**Who needs it and why**
- Schools and parents want a first robot that a pupil of eight or older builds, programs and takes apart again.
- The product is a building-block robot under a micro:bit. It stands on a table and clamps an object with two arms.
- We make kit pieces on our own lines with our own tooling. Pieces should serve other models too: at most 30 different pieces made in-house.

**What it does**
- Holds a standing object of up to 50 g, 50 mm or taller. It doesn't lift.
- Opens to 160 mm between the arm tips.
- Grips with 1.5 N or more at each tip.
- Full stroke in 4 s or less.
- Keeps its grip with the power off.

**Limits**
- With the arms shut, fits a storage box of 280 x 100 x 120 mm inside.
- 220 g ready to run.
- Dry classroom use. Arms may be blocked for as long as a pupil leaves them: EN 62115 applies.

**Must fit**
- Our kit grid: 8.0 mm pitch, blocks 7.8 mm thick, 4.9 mm holes, 4.8 mm pins, cross axles 4.7 mm across with 1.8 mm ribs.
- micro:bit card, 52 x 43 x 1.6 mm, 1.27 mm contact pitch. Display and buttons face the user.

**Electronics**
- Own rechargeable supply, 3.7 V nominal, charged over USB, 0.5 h of use.
- The same electronics and drive serve the kit's other models: two independent driven outputs, coloured lights, sound, obstacle and line sensing, infrared remote.

**Building**
- Pupils build and dismantle it by hand, without tools. Electronics and drive may arrive assembled.

**Volume and cost**
- 20,000 a year.
- Factory cost of 18 euros without the card.

## Design

**What a grip of 1.5 N asks for**

Opening width sets the arm length. The arms swing 50 degrees outward from axes 48 mm apart. A 15-hole beam leaves 185 mm between the rear pins of the two tips, the narrowest place. Thirteen holes leave 161 mm, with nothing in hand for play, and eleven leave 136 mm.

The front pins touch the object 108 mm from the axis, so 1.5 N needs 0.16 N m at each arm. The arm beam lies about 28 mm above the table, and the tips' pins end below 39 mm, so a 50 mm object is tall enough.

**One worm between two gears**

A motor for each arm would use up both outputs, and two motors that run unevenly push the object aside. A two-stage spur train of 15:1 gives only about 1 N at each tip, and nothing locks it when the power goes. One worm between two gears turns both arms alike, in opposite senses.

Its lead of 3.14 mm on an 8 mm pitch diameter is an angle of 7 degrees. Dry plastic has a friction angle of about 12 degrees, so the worm should hold.

The gear size follows from the grid. At module 1, the worm's pitch radius of 4 mm plus the gear's must be a whole number of 8 mm steps:

- 24 teeth put the axis at 16 mm, but give only 1.3 N.
- 56 teeth put it at 32 mm and make the robot 121 mm wide, too wide for the box.
- 40 teeth put it at 24 mm and make it 89.4 mm wide.

**The drive, from motor to tip**

I choose an N20 gear motor: 400 rpm, 0.02 N m at stall. A 3:1 spur stage at 80% gives 0.02 x 3 x 0.8 = 0.048 N m on the worm. The worm stage at 25% gives 0.048 x 40 x 0.25 / 2 = 0.24 N m per arm, or 2.2 N at the tip. The stroke is 62.5 degrees; at 400 / 120 rpm, or 20 degrees a second, it takes 3.1 s unloaded.

The motor's axis lies 21 mm beside the worm shaft and 12 mm above it. An 8-tooth pinion driving a 40-tooth gear would span that, but the gear's 20.7 mm tip radius is more than the shaft's height of 19.9 mm, so it would hit the table. The stroke would also take 5.2 s. Instead, an 8-tooth pinion drives an identical idler and a 24-tooth wheel.

**Where the worm's thrust goes**

Each gear pushes the worm with 0.24 / 0.020 = 12 N, so it carries 24 N along its shaft. On closing, it bears on a hub in front. On opening, a loose tube passes the thrust to the deck frame. The parts leave 0.3 mm of end play.

The hub is part of a nose block, which hangs from two forward beams under the tower frame. The block's pins sit 12 mm above the thrust. As plain pull, a single row of two would see 24 x 12 / 3.7 / 2 = 39 N each and be drawn out. A second row 8 mm in front leaves 24 x 12 / 11.7 / 2 = 12 N each. The thrust acts 20 mm below the tower joint, so each tower pin sees 24 x 20 / 32 / 2 = 7.5 N of pull. I estimate 16 N to pull one out. The shafts turn in the kit's own holes and in this hub. Ball bearings would buy little at 133 rpm, and the cost aim rules them out.

**Arms that are still blocks**

Each arm beam is pinned to its gear by two pins 8 mm apart, which take 240 / 8 = 30 N each. At the first pin the beam is stressed to about 5 MPa, little for ABS, which yields at about 40 MPa. The gear sits on a cross axle that turns in one rail, between two bushes.

The tips are four-pin connectors, both above their arms, so that they press an object at one height. The arms close until the tips' pins meet. With one tip above and one below they would close 4.5 degrees further, but tilt a slim object. The same connector stands as a spacer in the right wall, which saves a tool.

**Seven layers under the board**

Two base frames lie side by side. Sills, decks, rails and a tower build up to the board at 55.8 mm. Long 13-hole beams tie the layers at each side. The right wall's rear link has two pins, because one would let it swing.

The card stands upright with its display forward. Its USB socket tops out at 106.2 mm. It is pushed in at about y = 22, just behind the base's front edge at y = 20.1, so pressing straight down doesn't tip the robot. A post of one axle and three bushes props the board near its rear plugs.

**Twenty-six moulds**

A year's build needs 880,000 short pins alone, and holes and pins must match within a tenth of a millimetre. Injection moulding does that at the price, and our own tooling can carry it. Beams, frames, connectors, nose block, arm gears, motor case and cell case are ABS. Pins, axles, worm and pinions are acetal, which springs and slides dry. Bushes, thrust tube and the 24-tooth wheel are PA6.

Moulding asks for 0.6 degrees of draft, pockets between the beam holes to keep walls even, and slides for side holes. Upright holes are narrowest at their middle, so a pin fits alike from either face.

**Supply and leads**

Three AAA rechargeables weigh about 36 g, against 14 g for a pouch cell with its pad and hard case. They would bring the robot to about 237 g before any holder, so I take the 500 mAh pouch cell. Pupils handle it, and a pierced pouch can catch fire, so it lies in a hard case that opens only with a tool: two halves 1 mm thick, bonded at their seam. Its leads leave through a notch there. Motor 0.22 A, lamps 0.30 A and logic 0.30 A make 0.82 A, which it supplies for 0.6 h.

A blocked motor draws 0.7 A, or 2.6 W. A resettable fuse ahead of each motor bridge would cut that to an estimated 0.2 W, but isn't in the model yet. The one fuse there guards the whole cell rail, which carries up to 1.6 A, so one blocked motor doesn't trip it. The four motor leads leave through a notch 0.9 mm high, which pinches their 1.1 mm jackets and takes any pull. The cell's plug is too big for a motor socket. No lead crosses a moving joint.

**Building it on a school desk**

1. Pin the base, sills, decks and side walls, then press on the closed motor module.
2. Slide in the worm shaft from the front with its worm and tube, then add the middle frame.
3. Lower each arm with its rail into mesh.
4. Slide the worm shaft back, press on the tower with its nose, and slide the shaft forward through the hub. Then push it back into its wheel.
5. Add the post and the board, which comes screwed to its frame. Cell, plugs and card go on last.

Service is the same in reverse.

**Check against the brief**

- Box: met, 245 x 89.4 x 106.2 mm with the arms shut.
- Mass: about 215 g from volumes and bought weights, above the 200 g first assumed; to be weighed. The board is 1.2 mm thick, because one of 1.6 mm would weigh 4.9 g more and use up the 5 g left. The board's undrawn chips aren't in the sum; if they weigh more than that, other pieces must get lighter.
- Opening: met, 185 mm at the narrowest place.
- Grip: 2.2 N on a full cell and 1.9 N at 3.7 V, calculated with assumed efficiencies; to be tested.
- Stroke: 3.1 s unloaded; to be tested with real friction.
- Holding 50 g, 50 mm or taller: met by calculation; to be tested. 50 g on a base 40 mm wide resists tilting with 0.49 x 20 = 10 N mm, and friction at the tips, 0.21 at 12 degrees, adds 2.2 x 0.21 x 40 = 18 N mm. Tips one above and one below their arms would push 16 mm apart in height and tilt it with 2.2 x 16 = 35 N mm. Level tips stray by one arm's droop of 1.6 mm at most, or 2.2 x 1.6 = 3.5 N mm.
- Grip with power off: to be tested. It relies on a dry worm; grease may release it.
- Blocked arms, EN 62115: open. Each motor bridge must get its own fuse before release; the heat of a blocked motor is then to be tested. The fuse must cool before the motor pulls fully again.
- Kit grid: met by the blocks; the motor outputs and the board's corner holes lie off it. They must move onto it, or the buyer must be asked to take them as they are. Card: met, the socket is drawn for 52 x 1.6 mm and 1.27 mm pitch, and display and buttons face a user in front of the arms.
- Running time: 0.6 h calculated; to be tested. Supply voltage: met, the cell has 3.7 V nominal. USB charging: provided; to be tested. The card's own inlet passes on no 5 V, so the board has another for the same lead, and a lithium charger, at some cost. The charger isn't drawn, like the board's other chips. At 0.25 A the cell takes at least 500 / 250 = 2 h. The power switch puts the cell on either the robot or the charger, so the robot can't run while it charges.
- Shared electronics: two outputs, lights, sound, obstacle sensing and remote are provided. Line sensing is for the kit's driving models, as this robot stands still: its sensors hang about 46 mm above the table and read up to about 15 mm. Their lenses sit 10 mm under the board, so a driving model must carry its board at 10 + 15 = 25 mm or lower; to be tested.
- Hand assembly: to be tested. The bushes are the stiffest fit, at an estimated 45 N.
- In-house pieces: met, 26 mouldings and the board make 27.
- Volume: moulding suits 20,000 a year.
- Cost: not costed, so the 18 euros aren't shown; mouldings, bought parts and assembly must be priced before release. Plain bearings, shared pieces and the absence of encoders and limit switches serve it.

Other trade-offs remain. Bush play lets an arm droop about 1.6 mm, and the worm's end play adds as much sideways at the tip. Opening has no stop and ends by run time in the card's software, so an overrun drives the arms on toward the side walls. This stays open: the frame needs a stop, or the arms a limit switch. The nose block's rear pins see 12 N each, against an estimated 16 N to pull one out; to be tested. Lifting is ruled out: 50 g on the shut tips pulls about 6,000 g mm over the base's front edge, roughly what the robot's own weight resists.

design.py (build123d, millimetres) builds the pieces and their assembly, and ends with product, the parts list, where each made piece names the folder of its shop programs. Its other words: bodies: what moves as one, the first standing still; joins: how the copies of a body hold; joints: a tree, each at 0 in the pose drawn; couples: gears, screws, belts and cables; cables: drawn only; order: each copy with the way it comes from, and how far; show: about six seconds of the product at work; yearly: how many are made in a year; spec: the ratings, loads, sizes and flows of such a product; aside: pushed off its place meanwhile; drives: what moves each axis; tools: tool points with their payload. Part 1 of 2:

FILE: design.py
"""Building-block clamp robot: two beam arms on 40-tooth gears, closed by one worm, under a micro:bit and its expansion board."""

from functools import cache
from math import acos, atan2, cos, degrees, pi, radians, tan

from build123d import *


# Block system: the sizes of the common studless construction blocks
PITCH = 8
BEAM_W, BEAM_H = 7.4, 7.8
HOLE = 4.9
RECESS_D, RECESS_H = 6.2, 0.8
DRAFT = 0.6
SLOPE = tan(radians(DRAFT))
POCKET_W, POCKET_L, POCKET_NECK = 2.8, 5.1, 0.7  # cored out between two holes
POCKET_H, SIDE_POCKET_H = 3, 2.4
FRAME_X, FRAME_Y, BASE_X = 3 * PITCH, 2 * PITCH, 5 * PITCH  # from a frame's middle to its outer holes

# Pins; lengths count from the joint between two layers
PIN_D, SMOOTH_PIN_D, PIN_BORE = 4.8, 4.7, 2.9
COLLAR_D, COLLAR_H = 6, 0.9
GATE_FLAT = COLLAR_D / 2 - 0.45  # a flat on a friction pin's collar keeps the gate's stub clear of the hole's recess
LIP_D, LIP_W, LIP_SPAN, LIP_RAMP = 5.3, 0.9, 3, 35  # ramped both ways, since blocks come apart: about 13 N in and 16 N out
LEG = 7.9
SLOT_W, SLOT_L = 1, 6.8  # long, so that the halves strain under 1.5% as they pass a hole, which ABS bears as acetal does
CATCH_W, CATCH_GAP, CATCH_ROOT = 1.3, 0.6, 2.6  # the long pin's middle catch
KNUCKLE_D = 7.2  # hub of the nose block
THRUST_D, THRUST_L = 6.2, 2  # its rear tapers to a flat ring for the worm, 0.6 clear of the arm gears
RIB_D, RIB_W, RIB_L = 5, 0.6, 0.9  # ribs that take out the shake; the lips do the holding

# Cross axles and what sits on them
AXLE_D, AXLE_RIB, AXLE_LEAD = 4.7, 1.8, 0.5
GRIP, SLIP = -0.04, 0.06  # at its middle a cross bore grips its axle, or slides on it
BARB, BARB_W, BARB_L = 0.1, 0.8, 1.6  # two barbs make a gripping bore 0.2 tight, for 15 to 30 N
BUSH_D, BUSH_WAIST, BUSH_L, FLANGE = 7.4, 6.1, 8, 1.2
SLIT_L, SLIT_PITCH = 1.8, 3.4
BUSH_GRIP, BUSH_BARBS = -0.1, 4  # a bush holds about 45 N; a stalled arm pries it with 39 at most
SPINDLE_PLAY = 0.1  # between an arm's two bushes and its rail: the gear can stray 0.33, and its tips have 0.4 to the worm's core
MOUTH = 0.3  # lead-in of bores

# Gears
MODULE, PRESSURE_ANGLE, BACKLASH = 1, 20, 0.16
ARM_TEETH, WHEEL_TEETH, PINION_TEETH = 40, 24, 8
ADDENDUM, DEDENDUM = {ARM_TEETH: 0.7, WHEEL_TEETH: 0.9, PINION_TEETH: 0.9}, 1.2
TOOTH_W, WEB, RIM, BOSS_D, BOSS_H, HUB_D = 3.7, 1.2, 1.3, 6.9, 6.2, 6.8
TOOTH_PHASE = 90 / ARM_TEETH  # a quarter pitch off the holes, so that one worm sets both arms alike
WORM_D, WORM_PITCH_D, WORM_ROOT, WORM_L, WORM_THREAD = 10, 8, 5.8, 15.9, 1.25
BORE_PHASE = 45  # the worm's bore stands askew to its crest, which leaves a land for the gate
WORM_LEAD = pi * MODULE

# Layers of blocks, from the table up
BASE, SILL, DECK, ARM, RAIL, TOWER, TOP = (BEAM_H / 2 + n * PITCH for n in range(7))
ARM_X, WALL_X, INNER_X = 3 * PITCH, 5 * PITCH, PITCH
BASE_Y = (5 * PITCH, 10 * PITCH)
DECK_X, DECK_Y = -2 * PITCH, (6 * PITCH, 13 * PITCH)
WALL_Y, TOWER_Y, NOSE_Y = 10 * PITCH, 3 * PITCH, -PITCH
TIE_Y = DECK_Y[1] + FRAME_Y  # a beam under the rear deck reaches across to the right wall's rear link
LINK_Y, SPACER_Y = (4 * PITCH, TIE_Y), (6 * PITCH, 12 * PITCH)  # right wall
WORM_Y, GEAR_Y, SHAFT_Y, THRUST_TUBE_L = PITCH / 2, 9 * PITCH, 3.5 * PITCH, 2 * PITCH
POST = (INNER_X, DECK_Y[0] + FRAME_Y)  # props the board's rear, by its sockets
ARM_ANGLE, ARM_OPEN, ARM_SHUT = 39, 50, -12.5  # outward from straight ahead; shut, the tips' pins are 0.4 apart
ARM_OFFSET, ARM_ROOT, ARM_TIP = 1.5 * PITCH, PITCH / 2, -13.5 * PITCH  # the beam's line, its first and its last hole

# Motor module, from the middle of its underside
CASE_L, CASE_W, CASE_H, CASE_WALL, CASE_R = 57.6, 39.6, 14.6, 1.5, 1.5
CASE_Y, CASE_Z = 12 * PITCH, ARM - BEAM_H / 2
OUT_X, OUT_Z = -21, 7.9
IDLER_X, IDLER_Z = -14, BEAM_H / 2
TONGUE_X, TONGUE_L, JOURNAL_D = -17.5, 16, 5.3
SLEEVE_D, SLEEVE_L, NECK_D, NECK_L, SHAFT_GRIP = 6.2, 10.2, 5, 1.9, -0.06
SOCKET_D, SCREW_X, SCREW_SEAT, SCREW_L = 7, PITCH, 4.5, 6.5
NOTCH_W, NOTCH_H, WIRE_D = 5.4, 0.9, 1.1  # the notch pinches the leads and takes their pull
MOTOR_W, MOTOR_H, GEARBOX_L, CAN_L, SHAFT_D, SHAFT_FLAT, SHAFT_L = 12, 10, 9, 15, 3, 2.5, 10  # N20 gear motor
MOTOR_FACE, JOURNAL_L, TAG_Z, TAG_L = -8.8, 2, 3, 1.8
MOTOR_END, END_PLAY = MOTOR_FACE + GEARBOX_L + CAN_L, 0.25

# Expansion board; its x and y are those of the robot
BOARD_W, BOARD_FRONT, BOARD_REAR, BOARD_T, BOARD_R = 9 * PITCH, -11, 80, 1.2, 4
BOARD_Z = TOP + BEAM_H / 2
BOARD_TOP = BOARD_Z + BOARD_T
BLOCK_HOLES = [(s * (BOARD_W / 2 - BOARD_R), y) for s in (-1, 1) for y in (BOARD_FRONT + BOARD_R, BOARD_REAR - BOARD_R)]
BOLTS = [(s * INNER_X, TOWER_Y + y) for y in (-FRAME_Y, FRAME_Y) for s in (-1, 1)]  # two before the card; two behind it
BOLT_D, BOLT_L, BOLT_HOLE, BOLT_HEAD_D, BOLT_HEAD_H, NUT_AF, NUT_H = 3, 12, 3.2, 6, 0.8, 5.5, 2.4  # M3
LEAD, LEAD_HOLE, LEAD_OUT, INCH_PITCH, PLUG_PITCH, XH_PITCH = 0.5, 0.9, 1, 2.54, 2, 2.5
XH_POST, XH_HOLE = 0.64, 1  # the square post of a JST XH socket, and its hole in the board
EDGE_L, EDGE_W, EDGE_H, EDGE_Y, CONTACTS, CONTACT_PITCH = 56.6, 7, 11, 22, 40, 1.27  # micro:bit edge connector
LOCK_D, LOCK_HOLE, LOCK_L = 1.2, 1.4, 1.1  # its hold-down legs end inside the board, which lies on the frame
LOCKS = [(s * (EDGE_L / 2 - 1.2), y) for s in (-1, 1) for y in (-2.2, 2.2)]
LAMP_D, LAMP_L, LAMP_FLANGE, LAMP_Z = 10, 13.5, 11, 6.4
EYE_D, EYE_L, EYE_FLANGE, EYE_Z = 5, 8.6, 5.8, 2.8
BUZZER_D, BUZZER_H = 12, 7.5
SENSOR_W, SENSOR_L, SENSOR_H, SENSOR_DROP = 5.4, 10.2, 3.8, 4
# Width, length and height of the motors' JST PH and of the cell's JST XH, which is too big for a motor's socket
PLUG, PLUG_SOCKET = (4.6, 6.8, 3.4), (5.9, 7.6, 4.8)
CELL_PLUG, CELL_SOCKET = (5.7, 7.8, 4.1), (7.4, 11.5, 6.1)
PLUG_OUT, MOUTH_Y = 1.8, BOARD_REAR - 0.2
PLACES = {
    "Headlight": [(-31, 6), (31, 6)],
    "Infrared emitter": [(4.8, -1.5)],
    "Infrared detector": [(-4.8, -1.5)],
    "Colour LED": [(-16, 8.3), (0, 8.3), (16, 8.3)],
    "Line sensor": [(-12.5, -2.4), (12.5, -2.4)],
    "Remote receiver": [(-31, 36)],
    "Buzzer": [(-29.5, 51)],
    "Header": [(1, 74.5)],
    "Serial socket": [(-1, 55)],
    "Cell socket": [(10.8, MOUTH_Y)],
    "Plug socket": [(18.2, MOUTH_Y), (25.2, MOUTH_Y)],  # for the front and the rear motor
    "Power switch": [(32, 46)],
    "USB inlet": [(BOARD_W / 2 - 0.2, 62)],  # its mouth at the right edge
}


def row(count, pitch):
    """Evenly spaced places about 0."""
    return [(n - (count - 1) / 2) * pitch for n in range(count)]


LEADS = {
    "Headlight": [(x, 3) for x in row(4, 1.8)],
    "Infrared emitter": [(x, 2.5) for x in row(2, INCH_PITCH)],
    "Infrared detector": [(x, 2.5) for x in row(2, INCH_PITCH)],
    "Line sensor": [(x, y) for y in row(2, 5.5) for x in row(2, INCH_PITCH)],
    "Remote receiver": [(1.5, y) for y in reversed(row(3, INCH_PITCH))],  # TSOP382: output, ground and supply from the left as one faces its lens
    "Buzzer": [(x, 0) for x in row(2, 6.5)],
    "Header": [(x, y) for y in row(2, INCH_PITCH) for x in row(4, INCH_PITCH)],
    "Serial socket": [(x, 0) for x in row(4, XH_PITCH)],
    "Cell socket": [(x, -9.2) for x in row(2, XH_PITCH)],
    "Plug socket": [(x, -6.5) for x in row(2, PLUG_PITCH)],
    "Power switch": [(0, y) for y in row(3, 3)],
}
XH_SOCKETS = ("Cell socket", "Serial socket")
LEAD_HOLES = {name: XH_HOLE if name in XH_SOCKETS else LEAD_HOLE for name in LEADS}

# micro:bit, from the middle of its contact edge; z is toward the display
CARD_W, CARD_H, CARD_T, CARD_R, CARD_Z = 52, 43, 1.6, 3, 62
RING_X, RING_Y, RING_HOLE, RING_D, PLATING = (-21.5, -11.4, 0, 11.4, 21.5), 7.2, 4, 5.4, 0.1
FINGER_X = [x for n, x in enumerate(row(CONTACTS, CONTACT_PITCH)) if all(abs(x - r) > 2.6 for r in RING_X)]
FINGER_W, FINGER_L, RING_TAB = 0.9, 4.6, 3.8
DOT_PITCH, DOT_Y, BUTTON_X, BUTTON_Y, BUTTON_W, BUTTON_H = 4, 20.4, 20, 20.9, 6, 3.4
RESET = (-10.5, CARD_H - 3.2)

# Cell
CELL_L, CELL_W, CELL_H, TAPE_L, PAD_W, PAD_H = 28, 25, 6, 7, 16, 2.8
SEAM_T, SEAM_H, TAIL_L = 0.5, 3.2, 2  # the pouch's folded edges and its pinched end
CELL_AT, CELL_LEAD_X = (-20.4, 72.2), 2 - CELL_L / 2 - TAPE_L
SHELL_T, SHELL_L, SHELL_W, SHELL_H, SHELL_SEAM = 1, 37.4, 27.4, 8.6, 4.4  # the cell's hard case, with 0.6 above the cell for swelling

ON_FLOOR = (Align.CENTER, Align.CENTER, Align.MIN)
HANGING = (Align.CENTER, Align.CENTER, Align.MAX)


# Shared features


def turned(*outline):
    """A solid of revolution about z, from (radius, z) corners."""
    with BuildPart() as part:
        with BuildSketch(Plane.XZ):
            with BuildLine():
                Polyline(*outline, close=True)
            make_face()
        revolve(axis=Axis.Z)
    return part.part


@cache
def pin_hole(length=BEAM_H):
    """A pin hole along z, drafted from its middle, with a recess for the collar or lip at each end."""
    end, seat = length / 2, length / 2 - RECESS_H
    half = [(HOLE / 2 + seat * SLOPE, seat), (RECESS_D / 2 - 0.03, seat), (RECESS_D / 2, end), (0, end)]
    return turned(*[(r, -z) for r, z in reversed(half)], (HOLE / 2, 0), *half)


def cross(across, rib):
    with BuildSketch() as sketch:
        Rectangle(2 * across, rib)
        Rectangle(rib, 2 * across)
        Circle(across / 2, mode=Mode.INTERSECT)
    return sketch.sketch


@cache
def cross_bore(length, fit=GRIP, barbs=2):
    """The bore for a cross axle, along z, with a lead-in at each end; one that grips has barbs in its middle."""
    with BuildPart() as part:
        extrude(cross(AXLE_D + fit, AXLE_RIB + fit), amount=length / 2, both=True, taper=-DRAFT)
        with Locations(Plane.XY.offset(length / 2), Plane.YX.offset(length / 2)):
            Cone(AXLE_D / 2 - 3 * MOUTH, AXLE_D / 2 - MOUTH, 2 * MOUTH, align=HANGING)
        if fit < 0:
            for plane in (Plane.XZ, Plane.YZ)[:barbs // 2]:
                with BuildSketch(plane):
                    with PolarLocations(AXLE_D / 2, 2):
                        Polygon((-BARB, 0), (BARB, -BARB_L), (BARB, BARB_L), align=None)
                extrude(amount=BARB_W / 2, both=True, mode=Mode.SUBTRACT)
    return part.part


@cache
def axle(length):
    """A cross axle from z = 0 up, both ends chamfered."""
    r = AXLE_D / 2
    with BuildPart() as part:
        extrude(cross(AXLE_D, AXLE_RIB), amount=length)
        add(turned((0, 0), (r - AXLE_LEAD, 0), (r + 1, AXLE_LEAD + 1), (r + 1, length - AXLE_LEAD - 1), (r - AXLE_LEAD, length), (0, length)), mode=Mode.INTERSECT)
    return part.part


@cache
def leg(layers=1, d=PIN_D, ribs=False):
    """One end of a pin, from z = 0 up: collar, shank and a ramped lip behind its last layer. It is slotted along y, and the lip is cut back at its flanks, so that the halves close along x without wedging."""
    r, end, rise = d / 2, LEG + (layers - 1) * PITCH, (LIP_D - d) / 2 / tan(radians(LIP_RAMP))
    lipped = lambda top: turned((0, 0), (r, 0), (r, top - LIP_W), (LIP_D / 2, top - LIP_W + rise), (r - 0.05, top), (0, top))
    with BuildPart() as part:
        add(lipped(end))
        with BuildSketch():
            SlotOverall(LIP_D + 0.04, d + 0.04)
            Rectangle(2 * LIP_D, LIP_SPAN, mode=Mode.INTERSECT)
            Circle(r + 0.02)
        extrude(amount=end, mode=Mode.INTERSECT)
        Cylinder(COLLAR_D / 2, COLLAR_H, align=ON_FLOOR)
        if layers > 1:
            # two tongues in the wall catch the middle layer
            add(lipped(LEG) & Box(CATCH_W, LIP_D + 1, LEG, align=ON_FLOOR, mode=Mode.PRIVATE))
            with BuildSketch(Plane.XZ):
                with Locations((0, CATCH_ROOT)):
                    Rectangle(CATCH_W + 2 * CATCH_GAP, LEG - CATCH_ROOT + CATCH_GAP, align=(Align.CENTER, Align.MIN))
                    Rectangle(CATCH_W, LEG - CATCH_ROOT, align=(Align.CENTER, Align.MIN), mode=Mode.SUBTRACT)
            extrude(amount=LIP_D, both=True, mode=Mode.SUBTRACT)
        if ribs:
            with BuildSketch(*[Plane.XY.offset(COLLAR_H + n * PITCH) for n in range(layers)]):
                add(cross(RIB_D, RIB_W))
            extrude(amount=RIB_L)
        with BuildSketch(Plane.XZ):
            with Locations((0, end)):
                SlotOverall(2 * SLOT_L, SLOT_W, rotation=90)
        extrude(amount=LIP_D, both=True, mode=Mode.SUBTRACT)
    return part.part


def teeth(count, phase=0):
    """An involute gear's outline, with a tooth on +x turned by phase."""
    pitch_r = MODULE * count / 2
    base_r, tip_r, root_r = pitch_r * cos(radians(PRESSURE_ANGLE)), pitch_r + ADDENDUM[count], pitch_r - DEDENDUM
    involute = lambda r: tan(acos(min(base_r / r, 1))) - acos(min(base_r / r, 1))
    half = lambda r: (pi * MODULE / 2 - BACKLASH) / (2 * pitch_r) + involute(pitch_r) - involute(r)
    foot_r = max(base_r, root_r)
    with BuildSketch() as sketch:
        with BuildLine():
            for n in range(count):
                at = lambda r, a: Vector(r, 0).rotate(Axis.Z, phase + 360 * n / count + degrees(a))
                for s in (-1, 1):
                    ThreePointArc(*[at(r, s * half(r)) for r in (foot_r, (foot_r + tip_r) / 2, tip_r)])
                    if foot_r > root_r:
                        Line(at(root_r, s * half(root_r)), at(foot_r, s * half(foot_r)))
                ThreePointArc(at(tip_r, -half(tip_r)), at(tip_r, 0), at(tip_r, half(tip_r)))
                ThreePointArc(at(root_r, half(root_r)), at(root_r, pi / count), at(root_r, 2 * pi / count - half(root_r)))
        make_face()
    return sketch.sketch


# Beams and frames


def waist():
    """The hourglass pocket between two holes."""
    with BuildSketch() as sketch:
        Rectangle(POCKET_W, POCKET_L)
        with GridLocations(PITCH, 0, 2, 1):
            Circle((PITCH - POCKET_NECK) / 2, mode=Mode.SUBTRACT)
    return sketch.sketch


def beam(holes):
    """A beam along x, with a pocket in both faces between each two holes."""
    with BuildPart() as part:
        with BuildSketch(Plane.XY.offset(BEAM_H / 2)):
            SlotOverall((holes - 1) * PITCH + BEAM_W, BEAM_W)
        extrude(amount=-BEAM_H, taper=DRAFT)
        with Locations(*[(x, 0) for x in row(holes, PITCH)]):
            add(pin_hole(), mode=Mode.SUBTRACT)
        for face in (Plane.XY, Plane.XY.rotated((180, 0, 0))):
            with BuildSketch(face.offset(BEAM_H / 2)):
                with GridLocations(PITCH, 0, holes - 1, 1):
                    add(waist())
            extrude(amount=-POCKET_H, taper=DRAFT, mode=Mode.SUBTRACT)
    return part.part


def make_beam_15():
    return beam(15)


def make_beam_13():
    return beam(13)


def make_beam_11():
    return beam(11)


def make_beam_9():
    return beam(9)


def make_beam_7():
    return beam(7)


def make_beam_3():
    return beam(3)


def side_pockets():
    """The pockets round the three holes of a frame's short side."""
    with BuildSketch() as sketch:
        with Locations(*[(x, 0) for x in row(4, PITCH)]):
            add(waist())
    return sketch.sketch


def side_holes(horns):
    """The middles of a frame's side holes, with z outward and y up."""
    xs = row(3, 2 * PITCH) + [s * x for s in (-1, 1) for x in (BASE_X - PITCH, BASE_X) if horns]
    long_sides = [Plane((x, s * FRAME_Y, 0), x_dir=(-s, 0, 0), z_dir=(0, s, 0)) for s in (-1, 1) for x in xs]
    return long_sides + [Plane((s * FRAME_X, y, 0), x_dir=(0, s, 0), z_dir=(s, 0, 0)) for s in (-1, 1) for y in row(3, PITCH)]


def side_hole():
    """A pin hole that is cored from +z alone."""
    end, seat = BEAM_H / 2, BEAM_H / 2 - RECESS_H
    return turned((0, -end), (HOLE / 2, -end), (HOLE / 2 + (end + seat) * SLOPE, seat), (RECESS_D / 2 - 0.03, seat), (RECESS_D / 2, end), (0, end))


def arch(more=0.0):
    """The inner recess of a side hole: open to the underside, so that the mould's core forms it"""
    r, drop = RECESS_D / 2 + more, BEAM_H / 2 + 0.2
    with BuildPart() as part:
        with BuildSketch(Plane.XY.rotated((-DRAFT, 0, 0)).offset(RECESS_H + 0.05 + more - BEAM_H / 2)):
            with BuildLine():
                ThreePointArc((r, 0), (0, r), (-r, 0))
                Polyline((-r, 0), (-r - drop * SLOPE, -drop), (r + drop * SLOPE, -drop), (r, 0))
            make_face()
        extrude(amount=2 * RECESS_H, dir=(0, 0, -1))
    return part.part


def frame(horns):
    """An open frame of 5 x 7 holes; with horns, its long sides run on for two more holes at each end."""
    bar = BEAM_H
    with BuildPart() as part:
        with BuildSketch():
            RectangleRounded(2 * FRAME_X + bar, 2 * FRAME_Y + bar, bar / 2)
            if horns:
                with GridLocations(0, 2 * FRAME_Y, 1, 2):
                    Rectangle(2 * BASE_X + 2 * bar, bar)
            RectangleRounded(2 * FRAME_X - bar, 2 * FRAME_Y - bar, 1, mode=Mode.SUBTRACT)
        extrude(amount=BEAM_H / 2, both=True, taper=DRAFT)
        if horns:
            with BuildSketch(Plane.XZ):
                SlotOverall(2 * BASE_X + bar, BEAM_H)
            extrude(amount=BASE_X, both=True, mode=Mode.INTERSECT)
        with GridLocations(2 * PITCH, 2 * FRAME_Y, 4, 2):
            add(pin_hole(), mode=Mode.SUBTRACT)
        with Locations(*side_holes(horns)):
            add(side_hole(), mode=Mode.SUBTRACT)
            add(arch(), mode=Mode.SUBTRACT)
        if not horns:
            for face in (Plane.YZ, Plane.YZ.rotated((0, 0, 180))):
                with BuildSketch(face.offset(FRAME_X + bar / 2)):
                    add(side_pockets())
                    Rectangle(3 * PITCH + 1, BEAM_H, mode=Mode.INTERSECT)
                extrude(amount=-SIDE_POCKET_H, mode=Mode.SUBTRACT)
    return part.part


def make_frame_5x7():
    return frame(False)


def make_frame_5x11():
    return frame(True)


# Pins, connectors, axles and bushes


def pin_core(layers, way, beyond=0.0):
    """Half of a pin's bore, drafted from the pin's middle toward one end."""
    middle, length = (layers - 1) * PITCH / 2, (layers + 1) * PITCH / 2
    waist_r, end = PIN_BORE / 2 - length * SLOPE, middle + way * (length + beyond)
    return turned((0, middle), (waist_r, middle), (PIN_BORE / 2 + beyond * SLOPE, end), (0, end))


def friction_pin(layers):
    with BuildPart() as part:
        add(leg(layers, ribs=True))
        add(leg(ribs=True), rotation=(0, 180, 0))
        for way in (-1, 1):
            add(pin_core(layers, way), mode=Mode.SUBTRACT)
        with Locations((GATE_FLAT, 0, 0)):
            Box(COLLAR_D, COLLAR_D, 2 * COLLAR_H, align=(Align.MIN, Align.CENTER, Align.CENTER), mode=Mode.SUBTRACT)
    return part.part


def make_pin():
    return friction_pin(1)


def make_long_pin():
    return friction_pin(2)


def make_axle_pin():
    """A smooth pin with a cross axle for its other end."""
    with BuildPart() as part:
        add(leg(d=SMOOTH_PIN_D))
        split(bisect_by=Plane.XY.offset(COLLAR_H - RECESS_H))
        with Locations((0, 0, 1.5)):
            Cylinder(PIN_BORE / 2 - 0.05, PITCH, align=ON_FLOOR, mode=Mode.SUBTRACT)
        with Locations((0, 0, -LEG)):
            add(axle(LEG + COLLAR_H))
    return part.part


def make_four_pin_connector():
    """Three holes long: upright holes at the ends, a cross hole in the middle and two pins to each side."""
    sides = [Location((x, s * PITCH / 2, 0), (-s * 90, 0, 0)) for x in (-PITCH, PITCH) for s in (-1, 1)]
    with BuildPart() as part:
        with BuildSketch():
            SlotOverall(2 * PITCH + BEAM_W, BEAM_W)
        extrude(amount=BEAM_H / 2, both=True, taper=DRAFT)
        with Locations(*sides):
            add(leg())
            Cylinder(COLLAR_D / 2, 2, align=HANGING)
            with Locations((0, 0, -PITCH / 2)):
                Cylinder(PIN_BORE / 2, 2 * PITCH, align=ON_FLOOR, mode=Mode.SUBTRACT)
        with GridLocations(2 * PITCH, 0, 2, 1):
            add(pin_hole(), mode=Mode.SUBTRACT)
        add(pin_hole(BEAM_W), rotation=(90, 0, 0), mode=Mode.SUBTRACT)
        for face in (Plane.XY, Plane.XY.rotated((180, 0, 0))):
            with BuildSketch(face.offset(BEAM_H / 2)):
                with GridLocations(PITCH, 0, 2, 1):
                    add(waist())
            extrude(amount=-SIDE_POCKET_H, mode=Mode.SUBTRACT)
    return part.part


def make_nose_block():
    """Two rows of two pin holes, with the worm shaft's hub under the rear row. The worm's core bears on the hub's +y end: 24 N on a ring of 8 mm2."""
    end, middle = BEAM_H / 2, -PITCH / 2
    flank = lambda y: THRUST_D / 2 + (end - y) * (KNUCKLE_D - THRUST_D) / 2 / THRUST_L
    with BuildPart() as part:
        # the hub and its neck, tapered at the rear between the arm gears
        with BuildSketch(Plane.XZ):
            with Locations((0, middle)):
                SlotOverall(PITCH + KNUCKLE_D, KNUCKLE_D, rotation=90)
        extrude(amount=end, both=True)
        with BuildSketch():
            Polygon((-flank(-PITCH), -PITCH), (flank(-PITCH), -PITCH), (flank(PITCH), PITCH), (-flank(PITCH), PITCH), align=None)
        extrude(amount=2 * PITCH, both=True, mode=Mode.INTERSECT)
        # the block, cored out from above and between its holes
        with BuildSketch():
            with Locations((0, middle)):
                RectangleRounded(2 * PITCH + BEAM_W, PITCH + BEAM_W, BEAM_W / 2)
        extrude(amount=end, both=True, taper=DRAFT)
        with BuildSketch(Plane.XY.offset(end)):
            with Locations((0, middle)):
                RectangleRounded(7, 11.4, 1)
        extrude(amount=-6, taper=DRAFT, mode=Mode.SUBTRACT)
        for face in (Plane.XY, Plane.XY.rotated((0, 180, 0))):
            with BuildSketch(face.offset(end)):
                with Locations(*[lengthwise(x, middle, 0) for x in (-PITCH, PITCH)]):
                    add(waist())
            extrude(amount=-POCKET_H, taper=DRAFT, mode=Mode.SUBTRACT)
        with Locations(*[(x, y) for x in (-PITCH, PITCH) for y in (-PITCH, 0)]):
            add(pin_hole(), mode=Mode.SUBTRACT)
        with Locations(along_y(0, 0, -PITCH)):
            add(split(pin_hole(), Plane.XY, Keep.BOTTOM, mode=Mode.PRIVATE), mode=Mode.SUBTRACT)
            Cone(HOLE / 2, HOLE / 2 + end * SLOPE, end, align=ON_FLOOR, mode=Mode.SUBTRACT)
    return part.part


def plain_axle(pitches):
    length = pitches * PITCH - 0.2
    with BuildPart() as part:
        with Locations((0, 0, -length / 2)):
            add(axle(length))
    return part.part


def make_axle_4():
    return plain_axle(4)


def make_axle_12():
    return plain_axle(12)


def make_thrust_tube():
    """Lies loose on the worm's axle and takes the thrust of opening to the deck frame."""
    r, bore, end = BUSH_D / 2, HOLE / 2, THRUST_TUBE_L / 2
    half = [(bore + end * SLOPE, end), (r - 0.2, end), (r, end - 0.2)]
    with BuildPart() as part:
        add(turned((bore, 0), *half, *[(x, -z) for x, z in reversed(half)]))
    return part.part


def make_bush():
    """Flanged at both ends, the lower flange notched; two slits in each side let the waist spring on the axle."""
    r, waist_r, end = BUSH_D / 2, BUSH_WAIST / 2, BUSH_L / 2
    half = [(0, end), (r - 0.2, end), (r, end - 0.2), (r, end - FLANGE + 0.3), (waist_r, end - FLANGE)]
    with BuildPart() as part:
        add(turned(*half, *[(x, -z) for x, z in reversed(half)]))
        add(cross_bore(BUSH_L, BUSH_GRIP, BUSH_BARBS), mode=Mode.SUBTRACT)
        with BuildSketch(Plane.XY.offset(-end)):
            with PolarLocations(r + 1.6, 4, 45):
                Circle(2.1)
        extrude(amount=FLANGE / 2, mode=Mode.SUBTRACT)
        with BuildSketch(Plane.XZ):
            with GridLocations(0, SLIT_PITCH, 1, 2):
                SlotOverall(SLIT_L, SLOT_W, rotation=90)
        extrude(amount=BUSH_D, both=True, mode=Mode.SUBTRACT)
    return part.part


# Gears


def webbed_gear(count, holes, phase=0):
    """A toothed rim on a thin web, with a boss at each pin hole."""
    with BuildPart() as part:
        with BuildSketch():
            add(teeth(count, phase))
            Circle(MODULE * count / 2 - DEDENDUM - RIM, mode=Mode.SUBTRACT)
        extrude(amount=TOOTH_W / 2, both=True)
        Cylinder(MODULE * count / 2 - DEDENDUM - RIM / 2, WEB)
        with Locations(*holes):
            Cylinder(BOSS_D / 2, BOSS_H)
        Cylinder(HUB_D / 2, BOSS_H)
        with BuildSketch():
            add(cross(HUB_D, AXLE_RIB + 1.6))
        extrude(amount=BEAM_H / 2, both=True, taper=DRAFT)
    return part.part


def make_gear_40():
    """Twelve pin holes and five cross bores on the block grid."""
    holes = [(x, y) for x in row(4, PITCH) for y in row(4, PITCH) if min(abs(x), abs(y)) < PITCH]
    with BuildPart() as part:
        add(webbed_gear(ARM_TEETH, holes, TOOTH_PHASE))
        with BuildSketch():
            Rectangle(2 * PITCH + 6.4, 2 * PITCH + 6.4)
            Rectangle(2 * PITCH + 7.4, 2 * PITCH + 7.4, rotation=45, mode=Mode.INTERSECT)
        extrude(amount=BOSS_H / 2, both=True)
        with PolarLocations(14.5, 4, 45):
            Box(7, 1, TOOTH_W - 0.4)
        with Locations(*holes):
            add(pin_hole(), mode=Mode.SUBTRACT)
        add(cross_bore(BEAM_H), mode=Mode.SUBTRACT)
        with BuildSketch():
            with PolarLocations(PITCH, 4):
                add(cross(AXLE_D + GRIP, AXLE_RIB + GRIP))
                SlotOverall(13, SLOT_W, rotation=90)
        extrude(amount=BEAM_H, both=True, mode=Mode.SUBTRACT)
    return part.part


def make_gear_24():
    """The worm shaft's wheel."""
    holes = [(x, y) for x in row(2, PITCH) for y in row(2, PITCH)]
    with BuildPart() as part:
        add(webbed_gear(WHEEL_TEETH, holes))
        with Locations(*holes):
            add(pin_hole(), mode=Mode.SUBTRACT)
        add(cross_bore(BEAM_H), mode=Mode.SUBTRACT)
    return part.part


def make_gear_8():
    with BuildPart() as part:
        extrude(teeth(PINION_TEETH), amount=BEAM_H / 2, both=True)
        add(cross_bore(BEAM_H), mode=Mode.SUBTRACT)
    return part.part


def make_worm():
    """Single start, right-handed, with a crest on +x at its middle."""
    tip_r, root_r = WORM_D / 2, WORM_ROOT / 2
    half = lambda r: 360 / WORM_LEAD * (WORM_THREAD / 2 - (r - WORM_PITCH_D / 2) * tan(radians(PRESSURE_ANGLE)))
    at = lambda r, angle: Vector(r, 0).rotate(Axis.Z, angle)
    with BuildSketch() as section:
        with BuildLine():
            ThreePointArc(at(tip_r, -half(tip_r)), at(tip_r, 0), at(tip_r, half(tip_r)))
            ThreePointArc(at(root_r, half(root_r)), at(root_r, 180), at(root_r, -half(root_r)))
            for s in (-1, 1):
                Spline(*[at(r, s * half(r)) for r in (root_r + (tip_r - root_r) * n / 6 for n in range(7))])
        make_face()
    turn = Solid.extrude_linear_with_rotation(section.face(), (0, 0, 0), (0, 0, WORM_LEAD), 360)
    with BuildPart() as part:
        with Locations(*[(0, 0, n * WORM_LEAD) for n in range(-3, 3)]):
            add(turn)
        end, face_r, rise = WORM_L / 2, root_r + 0.1, tip_r - root_r + 0.5
        add(turned((0, -end), (face_r, -end), (face_r + rise, 0.6 * rise - end), (face_r + rise, end - 0.6 * rise), (face_r, end), (0, end)), mode=Mode.INTERSECT)
        add(cross_bore(WORM_L, SLIP), rotation=(0, 0, BORE_PHASE), mode=Mode.SUBTRACT)
    return part.part


# Motor module; the second drive is the first one turned half round

BOTH_DRIVES = [Location(), Rot(0, 0, 180)]


def upright(z, height, shape, places):
    """Ribs or bosses with draft, at the same places for both drives."""
    with BuildPart() as part:
        with BuildSketch(Plane.XY.offset(z)):
            with Locations(*[turn * Pos(at) for turn in BOTH_DRIVES for at in places]):
                add(shape)
        extrude(amount=height, taper=DRAFT)
    return part.part


def plate(width, depth):
    with BuildSketch() as sketch:
        Rectangle(width, depth)
    return sketch.sketch


def disc(d):
    with BuildSketch() as sketch:
        Circle(d / 2)
    return sketch.sketch


def through_ends(d, x, z, depth):
    """A round cut along y into the front and the rear of the case."""
    with BuildPart() as part:
        with Locations(*[turn * Location((x, -CASE_W / 2, z), (-90, 0, 0)) for turn in BOTH_DRIVES]):
            Cylinder(d / 2, 2 * depth)
    return part.part


def cover_notches():
    """Room for the tray's tongues and the wires, and the upper halves of the output bearings."""
    with BuildPart() as part:
        add(upright(CASE_WALL, OUT_Z - CASE_WALL, plate(TONGUE_L + 0.2, 4 * CASE_WALL), [(TONGUE_X, -CASE_W / 2)]))
        add(through_ends(JOURNAL_D, OUT_X, OUT_Z, 1.5 * CASE_WALL))
        with Locations((0, CASE_W / 2, CASE_WALL)):
            Box(NOTCH_W, 4 * CASE_WALL, NOTCH_H, align=ON_FLOOR)
    return part.part


def make_motor_cover():
    with BuildPart() as part:
        with BuildSketch(Plane.XY.offset(CASE_WALL)):
            RectangleRounded(CASE_L, CASE_W, CASE_R)
        extrude(amount=CASE_H - CASE_WALL, taper=DRAFT)
        fillet(part.edges().group_by(Axis.Z)[-1], 0.8)
        with BuildSketch(Plane.XY.offset(CASE_WALL)):
            RectangleRounded(CASE_L - 2 * CASE_WALL, CASE_W - 2 * CASE_WALL, 0.5)
        extrude(amount=CASE_H - 2 * CASE_WALL, taper=DRAFT, mode=Mode.SUBTRACT)
        # screw bosses
        add(upright(CASE_H - CASE_WALL, SCREW_SEAT + 2 * CASE_WALL - CASE_H, disc(4.6), [(SCREW_X, 0)]))
        with Locations(*[(x, 0, SCREW_SEAT + CASE_WALL) for x in (-SCREW_X, SCREW_X)]):
            Cylinder(0.85, SCREW_L, align=ON_FLOOR, mode=Mode.SUBTRACT)
        add(cover_notches(), mode=Mode.SUBTRACT)
    return part.part


def make_motor_tray():
    """The floor of the motor case with its cradles, bearings and pin sockets."""
    front, bed, grip = -CASE_W / 2, OUT_Z - MOTOR_H / 2 - CASE_WALL, BEAM_H - RECESS_H
    sockets = [(PITCH, PITCH), (PITCH, -PITCH)]
    with BuildPart() as part:
        with BuildSketch():
            RectangleRounded(CASE_L, CASE_W, CASE_R)
        extrude(amount=CASE_WALL)
        # tongue with the lower half of the output bearing, and the idler's bearing behind it
        add(upright(CASE_WALL, OUT_Z - CASE_WALL - 0.05, plate(TONGUE_L, CASE_WALL), [(TONGUE_X, front + CASE_WALL / 2)]))
        add(upright(CASE_WALL, IDLER_Z + SOCKET_D / 2 - CASE_WALL, plate(SOCKET_D, grip - 1.2), [(IDLER_X, front + grip / 2 + 0.4)]))
        add(through_ends(JOURNAL_D, OUT_X, OUT_Z, CASE_WALL + 0.1), mode=Mode.SUBTRACT)
        add(upright(CASE_WALL, -0.5, plate(RECESS_D, 1.5), [(IDLER_X, front + grip + 0.55)]), mode=Mode.SUBTRACT)
        add(through_ends(HOLE, IDLER_X, IDLER_Z, grip), mode=Mode.SUBTRACT)
        add(through_ends(RECESS_D, IDLER_X, IDLER_Z, RECESS_H), mode=Mode.SUBTRACT)
        # cradle: two beds, a stop at each end and a side rib; a lip locates the cover
        add(upright(CASE_WALL, bed, plate(MOTOR_W - 2, 1.1), [(OUT_X, MOTOR_FACE + 0.5), (OUT_X, MOTOR_END - 4)]))
        add(upright(CASE_WALL, bed + 1.1, plate(MOTOR_W - 2, 1.1), [(OUT_X, MOTOR_FACE - 0.55), (OUT_X, MOTOR_END + END_PLAY + 0.55)]))
        add(upright(CASE_WALL, OUT_Z - CASE_WALL, plate(1.1, 20), [(OUT_X + MOTOR_W / 2 + 0.55, 1)]))
        add(upright(CASE_WALL, 1, plate(6, 1), [(-10, -front - CASE_WALL - 0.6)]))
        # pin sockets and screw wells
        add(upright(CASE_WALL, grip - CASE_WALL, disc(SOCKET_D), sockets))
        add(upright(CASE_WALL, SCREW_SEAT, disc(6.8), [(SCREW_X, 0)]))
        add(upright(0, SCREW_SEAT, disc(4.8), [(SCREW_X, 0)]), mode=Mode.SUBTRACT)
        with Locations(*[turn * Pos(*at, BEAM_H / 2) for turn in BOTH_DRIVES for at in sockets]):
            add(pin_hole(), mode=Mode.SUBTRACT)
        with GridLocations(2 * SCREW_X, 0, 2, 1):
            Cylinder(1.2, CASE_H, align=ON_FLOOR, mode=Mode.SUBTRACT)
    return part.part


def d_shape(more=0.0):
    """The section of the N20 shaft: 3 across, 2.5 over its flat."""
    with BuildSketch() as sketch:
        Circle(SHAFT_D / 2 + more)
        with Locations((SHAFT_FLAT + more, 0)):
            Rectangle(SHAFT_D, SHAFT_D, mode=Mode.SUBTRACT)
    return sketch.sketch


def make_output_sleeve():
    """Pressed on the motor's flat; its neck runs in the case wall, its shoulder keeps it in, and it ends in a cross axle."""
    with BuildPart() as part:
        add(turned((0, 0), (NECK_D / 2, 0), (NECK_D / 2, -NECK_L), (SLEEVE_D / 2, -NECK_L), (SLEEVE_D / 2, -SLEEVE_L), (0, -SLEEVE_L)))
        with Locations((0, 0, -1)):
            add(axle(PITCH + 1))
        with BuildSketch(Plane.XY.offset(-SLEEVE_L)):
            add(d_shape(SHAFT_GRIP / 2))
        extrude(amount=SLEEVE_L - 1, mode=Mode.SUBTRACT)
        with Locations((0, 0, -SLEEVE_L)):
            Cylinder((SHAFT_D + SHAFT_GRIP) / 2, 2 * JOURNAL_L - 0.7, align=ON_FLOOR, mode=Mode.SUBTRACT)
            Cone(SHAFT_D / 2 + MOUTH, SHAFT_D / 2 - MOUTH, 2 * MOUTH, align=ON_FLOOR, mode=Mode.SUBTRACT)
    return part.part


def make_motor_gearbox():
    """Three brass plates on two posts, with the reduction gears between them."""
    with BuildPart() as part:
        with Locations((0, 0, 0), (0, 0, -4.2), (0, 0, 1 - GEARBOX_L)):
            Box(MOTOR_W, MOTOR_H, 1, align=HANGING)
        with Locations((4.6, 3.6), (-4.6, -3.6)):
            Cylinder(1, GEARBOX_L, align=HANGING)
        with Locations((-3, 2), (3, -2)):
            Cylinder(0.9, GEARBOX_L, align=HANGING)
            with Locations((0, 0, -3.2), (0, 0, -6.6)):
                Cylinder(2.7, 0.8)
        with Locations((0, 0, 0.7)):
            Cylinder(2, 3.2, align=HANGING)
            Cylinder(SHAFT_D / 2 + 0.03, 2.8, align=HANGING, mode=Mode.SUBTRACT)
    return part.part


def make_motor_can():
    """The brush motor behind the gearbox, with its two solder tags."""
    with BuildPart() as part:
        with BuildSketch(Plane.XY.offset(-GEARBOX_L)):
            Circle(MOTOR_W / 2)
            Rectangle(MOTOR_W, MOTOR_H, mode=Mode.INTERSECT)
        extrude(amount=-CAN_L)
        with Locations((0, 0, -GEARBOX_L - CAN_L)):
            Cylinder(2, 1, align=HANGING)
            with GridLocations(0, 2 * TAG_Z, 1, 2):
                Box(0.4, 1.4, TAG_L, align=HANGING)
    return part.part


def make_motor_shaft():
    with BuildPart() as part:
        Cylinder(SHAFT_D / 2, 2 * JOURNAL_L, align=ON_FLOOR)
        Cylinder(SHAFT_D / 2, JOURNAL_L, align=HANGING)
        extrude(d_shape(), amount=SHAFT_L)
    return part.part


def make_case_screw():
    """Pan-head tapping screw 2.2 x 6.5."""
    with BuildPart() as part:
        add(turned((0, -SCREW_L), (0.2, -SCREW_L), (1.1, 1.75 - SCREW_L), (1.1, 0), (2.1, 0), (2.1, 1.05), (1.4, 1.8), (0, 1.8)))
        with BuildSketch(Plane.XY.offset(1.8)):
            add(cross(2.2, 0.5))
        extrude(amount=-1, mode=Mode.SUBTRACT)
    return part.part


# Expansion board and the parts that stand on it; a part's z = 0 is the board's face


def make_expansion_board():
    with BuildPart() as part:
        with BuildSketch():
            with Locations((0, (BOARD_FRONT + BOARD_REAR) / 2)):
                RectangleRounded(BOARD_W, BOARD_REAR - BOARD_FRONT, BOARD_R)
            with Locations(*BLOCK_HOLES):
                Circle(HOLE / 2, mode=Mode.SUBTRACT)
            with Locations(*BOLTS):
                Circle(BOLT_HOLE / 2, mode=Mode.SUBTRACT)
            with Locations(*[(x, EDGE_Y + y) for x, y in LOCKS]):
                Circle(LOCK_HOLE / 2, mode=Mode.SUBTRACT)
            for name, hole in LEAD_HOLES.items():
                with Locations(*[(x + u, y + v) for x, y in PLACES[name] for u, v in LEADS[name]]):
                    Circle(hole / 2, mode=Mode.SUBTRACT)
        extrude(amount=BOARD_T)
    return part.part


def make_board_screw():
    """M3 x 12 with a wafer head, which lies in a pin hole's recess."""
    r, head_r = BOLT_D / 2, BOLT_HEAD_D / 2
    with BuildPart() as part:
        add(turned((0, -BOLT_L), (r - MOUTH, -BOLT_L), (r, MOUTH - BOLT_L), (r, 0), (head_r, 0), (head_r, BOLT_HEAD_H - 0.2), (head_r - 0.2, BOLT_HEAD_H), (0, BOLT_HEAD_H)))
        with BuildSketch(Plane.XY.offset(BOLT_HEAD_H)):
            add(cross(2.4, 0.6))
        extrude(amount=-1.4, mode=Mode.SUBTRACT)
    return part.part


def make_board_nut():
    r, corner = NUT_AF / 2, NUT_AF / 2 + 0.6
    with BuildPart() as part:
        with BuildSketch():
            RegularPolygon(r, 6, major_radius=False)
        extrude(amount=NUT_H)
        add(turned((BOLT_D / 2, 0), (r - 0.1, 0), (corner, 0.4), (corner, NUT_H - 0.4), (r - 0.1, NUT_H), (BOLT_D / 2, NUT_H)), mode=Mode.INTERSECT)
    return part.part


def leads(name, top, bent_to=None):
    """A part's leads, through the board and up to top; there they may bend forward to y = bent_to."""
    side = XH_POST if name in XH_SOCKETS else LEAD
    with BuildPart() as part:
        for x, y in LEADS[name]:
            with Locations((x, y, top + side / 2)):
                Box(side, side, top + side / 2 + BOARD_T + LEAD_OUT, align=HANGING)
                if bent_to is not None:
                    Box(side, y - bent_to, side, align=(Align.CENTER, Align.MAX, Align.MAX))
    return part.part


def lying_led(name, d, length, flange, axis_z):
    """A domed lamp on bent leads that looks forward."""
    with BuildPart() as part:
        with Locations(Plane.XZ.shift_origin((0, 0, axis_z))):
            Cylinder(flange / 2, d / 5, align=ON_FLOOR)
            Cylinder(d / 2, length, align=ON_FLOOR)
        fillet(part.edges().sort_by(Axis.Y)[0], 0.45 * d)
        split(bisect_by=Plane.XY)
        add(leads(name, axis_z, -0.5))
    return part.part


def make_headlight():
    return lying_led("Headlight", LAMP_D, LAMP_L, LAMP_FLANGE, LAMP_Z)


def make_infrared_emitter():
    return lying_led("Infrared emitter", EYE_D, EYE_L, EYE_FLANGE, EYE_Z)


def make_infrared_detector():
    return lying_led("Infrared detector", EYE_D, EYE_L, EYE_FLANGE, EYE_Z)


def make_colour_led():
    with BuildPart() as part:
        Box(5, 5, 1.6, align=ON_FLOOR)
        with Locations((0, 0, 1.6)):
            Cone(1.7, 2, 0.4, align=HANGING, mode=Mode.SUBTRACT)
    return part.part


def make_line_sensor():
    """Hangs under the board on its leads and two clips, its lenses toward the table."""
    with BuildPart() as part:
        with Locations((0, 0, -BOARD_T - SENSOR_DROP)):
            Box(SENSOR_W, SENSOR_L, SENSOR_H, align=HANGING)
            with GridLocations(SENSOR_W - 0.8, 0, 2, 1):
                Box(0.8, 3, SENSOR_DROP, align=ON_FLOOR)
            with Locations((0, 0, -SENSOR_H)):
                Box(SENSOR_W, 1, 2.2, align=HANGING)
            with Locations(*LEADS["Line sensor"]):
                Box(LEAD, LEAD, SENSOR_DROP + BOARD_T + LEAD_OUT, align=ON_FLOOR)
    return part.part


def make_sensor_lens():
    with BuildPart() as part:
        Cylinder(1.5, 2.2, align=HANGING)
        fillet(part.edges().sort_by(Axis.Z)[0], 1.3)
    return part.part


def make_remote_receiver():
    with BuildPart() as part:
        Box(6, 7, 7.6, align=ON_FLOOR)
        chamfer(part.edges().group_by(Axis.Z)[-1].sort_by(Axis.X)[0], 1)
        with Locations(Location((-2, 0, 4), (0, -90, 0))):
            Sphere(2.4)
        add(leads("Remote receiver", 1))
    return part.part


def make_buzzer():
    with BuildPart() as part:
        Cylinder(BUZZER_D / 2, BUZZER_H, align=ON_FLOOR)
        fillet(part.edges().sort_by(Axis.Z)[-1], 0.4)
        with Locations((0, 0, BUZZER_H)):
            Cylinder(1.1, 2, align=HANGING, mode=Mode.SUBTRACT)
        add(leads("Buzzer", 1))
    return part.part


def make_header():
    with BuildPart() as part:
        Box(4 * INCH_PITCH + 0.5, 2 * INCH_PITCH, 8.5, align=ON_FLOOR)
        with Locations(*[(x, y, 2.5) for x, y in LEADS["Header"]]):
            Box(1.1, 1.1, 6, align=ON_FLOOR, mode=Mode.SUBTRACT)
        add(leads("Header", 1))
    return part.part


def make_serial_socket():
    with BuildPart() as part:
        Box(12.4, 5.8, 7, align=ON_FLOOR)
        with Locations((0, 0, 1.8)):
            Box(10.8, 4.2, 6, align=ON_FLOOR, mode=Mode.SUBTRACT)
        with Locations((-3.8, 2.5, 3), (3.8, 2.5, 3)):
            Box(1.2, 2, 6, align=ON_FLOOR, mode=Mode.SUBTRACT)
        add(leads("Serial socket", 5.5))
    return part.part


def side_socket(name, size, plug):
    """A side-entry socket, its mouth toward +y at y = 0, with a slot for the plug's key."""
    (width, length, height), (plug_w, plug_l, plug_h) = size, plug
    mouth = (Align.CENTER, Align.MAX, Align.CENTER)
    with BuildPart() as part:
        with Locations((0, 0, height / 2)):
            Box(width, length, height, align=mouth)
            Box(plug_w - 0.04, plug_l - PLUG_OUT, plug_h - 0.04, align=mouth, mode=Mode.SUBTRACT)
        with Locations((0, 0, height)):
            Box(1.4, plug_l - PLUG_OUT - 1, height - plug_h + 0.6, align=mouth, mode=Mode.SUBTRACT)
        add(leads(name, 0.4))
    return part.part


def keyed_plug(width, length, height):
    """A plug with its key and finger flange; y = 0 is the socket's mouth."""
    tail = (Align.CENTER, Align.MAX, Align.CENTER)
    with BuildPart() as part:
        with Locations((0, PLUG_OUT, 0)):
            Box(width, length, height, align=tail)
        chamfer(part.edges().group_by(Axis.Y)[0], MOUTH)
        with Locations((0, PLUG_OUT, 0)):
            Box(width + 1.2, 0.8, height, align=tail)
            with Locations((0, 0, height / 2)):
                Box(1.1, length - 1.2, 1.2, align=tail)
    return part.part


def make_plug_socket():
    return side_socket("Plug socket", PLUG_SOCKET, PLUG)


def make_plug():
    return keyed_plug(*PLUG)


def make_cell_socket():
    return side_socket("Cell socket", CELL_SOCKET, CELL_PLUG)


def make_cell_plug():
    return keyed_plug(*CELL_PLUG)


def make_power_switch():
    """Slide switch."""
    with BuildPart() as part:
        Box(5.5, 12, 5.5, align=ON_FLOOR)
        with Locations((0, 0, 5.5)):
            Box(3.1, 6.2, 2, align=HANGING, mode=Mode.SUBTRACT)
        add(leads("Power switch", 1))
    return part.part


def make_switch_knob():
    with BuildPart() as part:
        with Locations((0, 1.5, 3.5)):
            Box(3, 3, 6, align=ON_FLOOR)
        chamfer(part.edges().group_by(Axis.Z)[-1], MOUTH)
    return part.part


def make_usb_inlet():
    """Micro-B, as on the card, so that one lead serves both."""
    return card_socket(7.6, 5.6, 2.7, 0.3)


def make_edge_socket():
    with BuildPart() as part:
        Box(EDGE_L, EDGE_W, EDGE_H, align=ON_FLOOR)
        chamfer(part.edges().filter_by(Axis.Z), 0.4)
        with Locations((0, 0, CARD_Z - BOARD_TOP)):
            Box(CARD_W + 0.3, CARD_T - 0.04, EDGE_H, align=ON_FLOOR, mode=Mode.SUBTRACT)
        with BuildSketch(Plane.YZ):
            with Locations((0, EDGE_H)):
                Rectangle(CARD_T + 0.6, CARD_T + 0.6, rotation=45)
        extrude(amount=CARD_W / 2 + 0.15, both=True, mode=Mode.SUBTRACT)
        # four tinned legs, soldered in plated holes: 10 N on the card's top pulls each of two with 40 N
        with Locations(*LOCKS):
            Cylinder(LOCK_D / 2, LOCK_L, align=HANGING)
    return part.part


def make_socket_tail():
    with BuildPart() as part:
        Box(0.6, 1.4, 0.3, align=(Align.CENTER, Align.MAX, Align.MIN))
        Box(0.6, 0.3, 0.9, align=(Align.CENTER, Align.MAX, Align.MIN))
    return part.part


# micro:bit


def make_card_ring():
    """A plated hole with its wide contact on both faces."""
    with BuildPart() as part:
        for z in (0, PLATING - CARD_T):
            with BuildSketch(Plane.XY.offset(z)):
                Circle(RING_D / 2)
                Rectangle(RING_TAB, RING_Y - 0.4, align=(Align.CENTER, Align.MAX))
            extrude(amount=-PLATING)
        Cylinder(RING_HOLE / 2 + PLATING, CARD_T, align=HANGING)
        Cylinder(RING_HOLE / 2, CARD_T, align=HANGING, mode=Mode.SUBTRACT)
    return part.part


def make_card_finger():
    with BuildPart() as part:
        with Locations((0, 1.8)):
            Box(FINGER_W, FINGER_L - 1.4, PLATING, align=(Align.CENTER, Align.MIN, Align.MAX))
    return part.part


def make_card():
    """The micro:bit's board, with its processor, USB chip and motion sensor on the back."""
    with BuildPart() as part:
        with BuildSketch():
            RectangleRounded(CARD_W, CARD_H, CARD_R, align=(Align.CENTER, Align.MIN))
            with Locations((-CARD_W / 2 + 1.5, BUTTON_Y), (CARD_W / 2 - 1.5, BUTTON_Y)):
                Circle(0.5, mode=Mode.SUBTRACT)
            with Locations((-3.6, CARD_H - 2.2), (3.6, CARD_H - 2.2), (-2.4, CARD_H - 5), (2.4, CARD_H - 5)):
                Circle(0.5, mode=Mode.SUBTRACT)
        extrude(amount=-CARD_T)
        with Locations(*[(x, RING_Y) for x in RING_X]):
            add(make_card_ring(), mode=Mode.SUBTRACT)
            Cylinder(RING_HOLE / 2, CARD_T, align=HANGING, mode=Mode.SUBTRACT)
        with Locations(*[(x, 0) for x in FINGER_X]):
            add(make_card_finger(), mode=Mode.SUBTRACT)
        for x, y, size in ((14, 26, 6), (-15, 25, 5), (18, 15, 2), (2, 30, 3)):
            with Locations((x, y, -CARD_T)):
                Box(size, size, 0.9, align=HANGING)
    return part.part


def make_card_led():
    with BuildPart() as part:
        Box(0.9, 1.8, 0.7, align=ON_FLOOR)
    return part.part


def make_card_switch():
    with BuildPart() as part:
        Box(BUTTON_W, BUTTON_W, BUTTON_H, align=ON_FLOOR)
        with GridLocations(4.5, BUTTON_W + 1, 2, 2):
            Box(0.7, 1.2, 0.8, align=ON_FLOOR)
        with Locations((0, 0, BUTTON_H)):
            with GridLocations(4.4, 4.4, 2, 2):
                Cylinder(0.45, 0.6)
        add(make_card_button(), mode=Mode.SUBTRACT)
    return part.part

def make_card_button():
    with BuildPart() as part:
        with Locations((0, 0, BUTTON_H - 1.2)):
            Cylinder(2.2, 0.8, align=ON_FLOOR)
            Cylinder(1.75, 2.2, align=ON_FLOOR)
        fillet(part.edges().sort_by(Axis.Z)[-1], 0.2)
    return part.part


def card_socket(width, depth, height, wall):
    """A socket on the card's back, its mouth toward +y at y = 0."""
    with BuildPart() as part:
        Box(width, depth, height, align=(Align.CENTER, Align.MAX, Align.MIN))
        with Locations((0, 0, height / 2)):
            Box(width - 2 * wall, 2 * depth - 3, height - 2 * wall, mode=Mode.SUBTRACT)
    return part.part


def make_card_usb_socket():
    return card_socket(7.6, 5.6, 2.7, 0.3)


def make_card_battery_socket():
    return card_socket(7.9, 7.6, 5.4, 0.8)


# Cell


def make_cell():
    """A pouch with a sealed edge folded up along each side, pinched shut at its far end."""
    with BuildPart() as part:
        with BuildSketch(Plane.YZ):
            RectangleRounded(CELL_W - 2 * SEAM_T, CELL_H, 0.3 * CELL_H, align=(Align.CENTER, Align.MIN))
            RectangleRounded(CELL_W, SEAM_H, SEAM_T, align=(Align.CENTER, Align.MIN))
        extrude(amount=CELL_L / 2, both=True)
        with BuildSketch(Plane.XZ):
            Polygon((CELL_L / 2 - TAIL_L, CELL_H), (CELL_L / 2, SEAM_H + 0.3), (CELL_L / 2, CELL_H), align=None)
        extrude(amount=CELL_W, both=True, mode=Mode.SUBTRACT)
    return part.part


def make_cell_tape():
    """Amber tape round the protection board at the cell's lead end."""
    with BuildPart() as part:
        for x, width, height in ((0, CELL_W, CELL_H), (TAPE_L / 2, CELL_W - 1, CELL_H - 1.6), (TAPE_L, CELL_W - 3, CELL_H - 2)):
            with BuildSketch(Plane.YZ.offset(-CELL_L / 2 - x)):
                RectangleRounded(width, height, 0.4 * height, align=(Align.CENTER, Align.MIN))
        loft(ruled=True)
    return part.part


def shell_half(height):
    """Half of the cell's hard case, open at the top."""
    with BuildPart() as part:
        with BuildSketch(Plane.XY.offset(height)):
            RectangleRounded(SHELL_L, SHELL_W, 1.5)
        extrude(amount=-height, taper=DRAFT)
        with BuildSketch(Plane.XY.offset(height)):
            RectangleRounded(SHELL_L - 2 * SHELL_T, SHELL_W - 2 * SHELL_T, 0.5)
        extrude(amount=SHELL_T - height, taper=DRAFT, mode=Mode.SUBTRACT)
    return part.part


def make_cell_tray():
    """The lower half, with a notch for the two leads, one above the other."""
    with BuildPart() as part:
        add(shell_half(SHELL_SEAM))
        with Locations((CELL_LEAD_X + TAPE_L / 2, SHELL_W / 2, SHELL_SEAM)):
            Box(WIRE_D + 0.3, 4 * SHELL_T, 2.8, align=HANGING, mode=Mode.SUBTRACT)
    return part.part


def make_cell_lid():
    return shell_half(SHELL_H - SHELL_SEAM)


def make_cell_pad():
    """Self-adhesive hook-and-loop pad."""
    with BuildPart() as part:
        with BuildSketch():
            RectangleRounded(PAD_W, PAD_W, 2)
        extrude(amount=PAD_H)
    return part.part


# Places


def meshed(driver_angle, driver_teeth, follower_teeth, way):
    """The angle of a gear that meshes with its driver in the direction way."""
    return way + 180 - 180 / follower_teeth + (way - driver_angle) * driver_teeth / follower_teeth


def along_y(x, y, z, angle=0):
    """A piece's z along y, turned by angle about it."""
    return Location((x, y, z), (-90, 0, angle))


def lengthwise(x, y, z):
    return Location((x, y, z), (0, 0, 90))


def over(x, y, layer):
    """A pin with its collar on top of that layer."""
    return Pos(x, y, layer + PITCH / 2)


def on_board(name):
    return [Pos(x, y, BOARD_TOP) for x, y in PLACES[name]]


WORM_ANGLE = 360 * (WORM_Y / WORM_LEAD + 0.5) + ARM_TEETH * (ARM_ANGLE + TOOTH_PHASE)
SHAFT_ANGLE = WORM_ANGLE + BORE_PHASE
MESH_WAY = degrees(atan2(DECK - CASE_Z - OUT_Z, OUT_X))
IDLER_ANGLE = meshed(SHAFT_ANGLE, WHEEL_TEETH, PINION_TEETH, MESH_WAY)
MOTOR_ANGLE = meshed(IDLER_ANGLE, PINION_TEETH, PINION_TEETH, MESH_WAY)
SIDES = (-1, 1)
SWING = {s: Location((s * ARM_X, 0, 0), (0, 0, s * ARM_ANGLE)) for s in SIDES}
TIP_LAYER = RAIL  # both tips above their arms, so that they press an object at one height
CASE = Pos(0, CASE_Y, CASE_Z)
MOTORS = [CASE * turn * Location((OUT_X, MOTOR_FACE, OUT_Z), (90, 0, 0)) for turn in BOTH_DRIVES]
SHAFTS = [MOTORS[0] * Rot(0, 0, -MOTOR_ANGLE), MOTORS[1]]
SLEEVE_AT = Pos(0, 0, MOTOR_FACE + CASE_W / 2 + 0.1)
CARD = Location((0, EDGE_Y - CARD_T / 2, CARD_Z), (90, 0, 0))
CARD_BACK = CARD * Location((0, 0, -CARD_T), (0, 180, 0))
BUTTONS = [CARD * Pos(s * BUTTON_X, BUTTON_Y) for s in SIDES] + [CARD_BACK * Pos(-RESET[0], RESET[1])]
CELL = Pos(*CELL_AT, BOARD_TOP + PAD_H + SHELL_T)
SHELL = CELL * Pos(-TAPE_L / 2, 0, -SHELL_T)
PLUGS = [at * Pos(0, 0, PLUG_SOCKET[2] / 2) for at in on_board("Plug socket")]
CELL_PLUG_AT = on_board("Cell socket")[0] * Pos(0, 0, CELL_SOCKET[2] / 2)

FRONT_BASE, REAR_BASE = "Frame 5x11-1", "Frame 5x11-2"
FRONT_DECK, REAR_DECK, MIDDLE_FRAME, LOWER_TOWER, UPPER_TOWER = (f"Frame 5x7-{n}" for n in range(1, 6))
REAR_PROP, FRONT_LINK, REAR_LINK = (f"Beam 3-{n}" for n in range(1, 4))
LOWER_WALL, UPPER_WALL = {-1: "Beam 13-1", 1: "Beam 13-3"}, {-1: "Beam 13-2", 1: "Beam 13-4"}
sided = lambda name, first=1: {-1: f"{name}-{first}", 1: f"{name}-{first + 1}"}
SILLS, RAILS, FORWARD, BEAMS = sided("Beam 11"), sided("Beam 9"), sided("Beam 9", 3), sided("Beam 15")
GEARS, SPINDLES, TIPS = sided("Gear 40"), sided("Axle 4"), sided("Four-pin connector")
LOWER_BUSH, UPPER_BUSH = sided("Bush"), sided("Bush", 3)
POST_AXLE, POST_BUSHES = "Axle 4-3", ["Bush-5", "Bush-6", "Bush-7"]
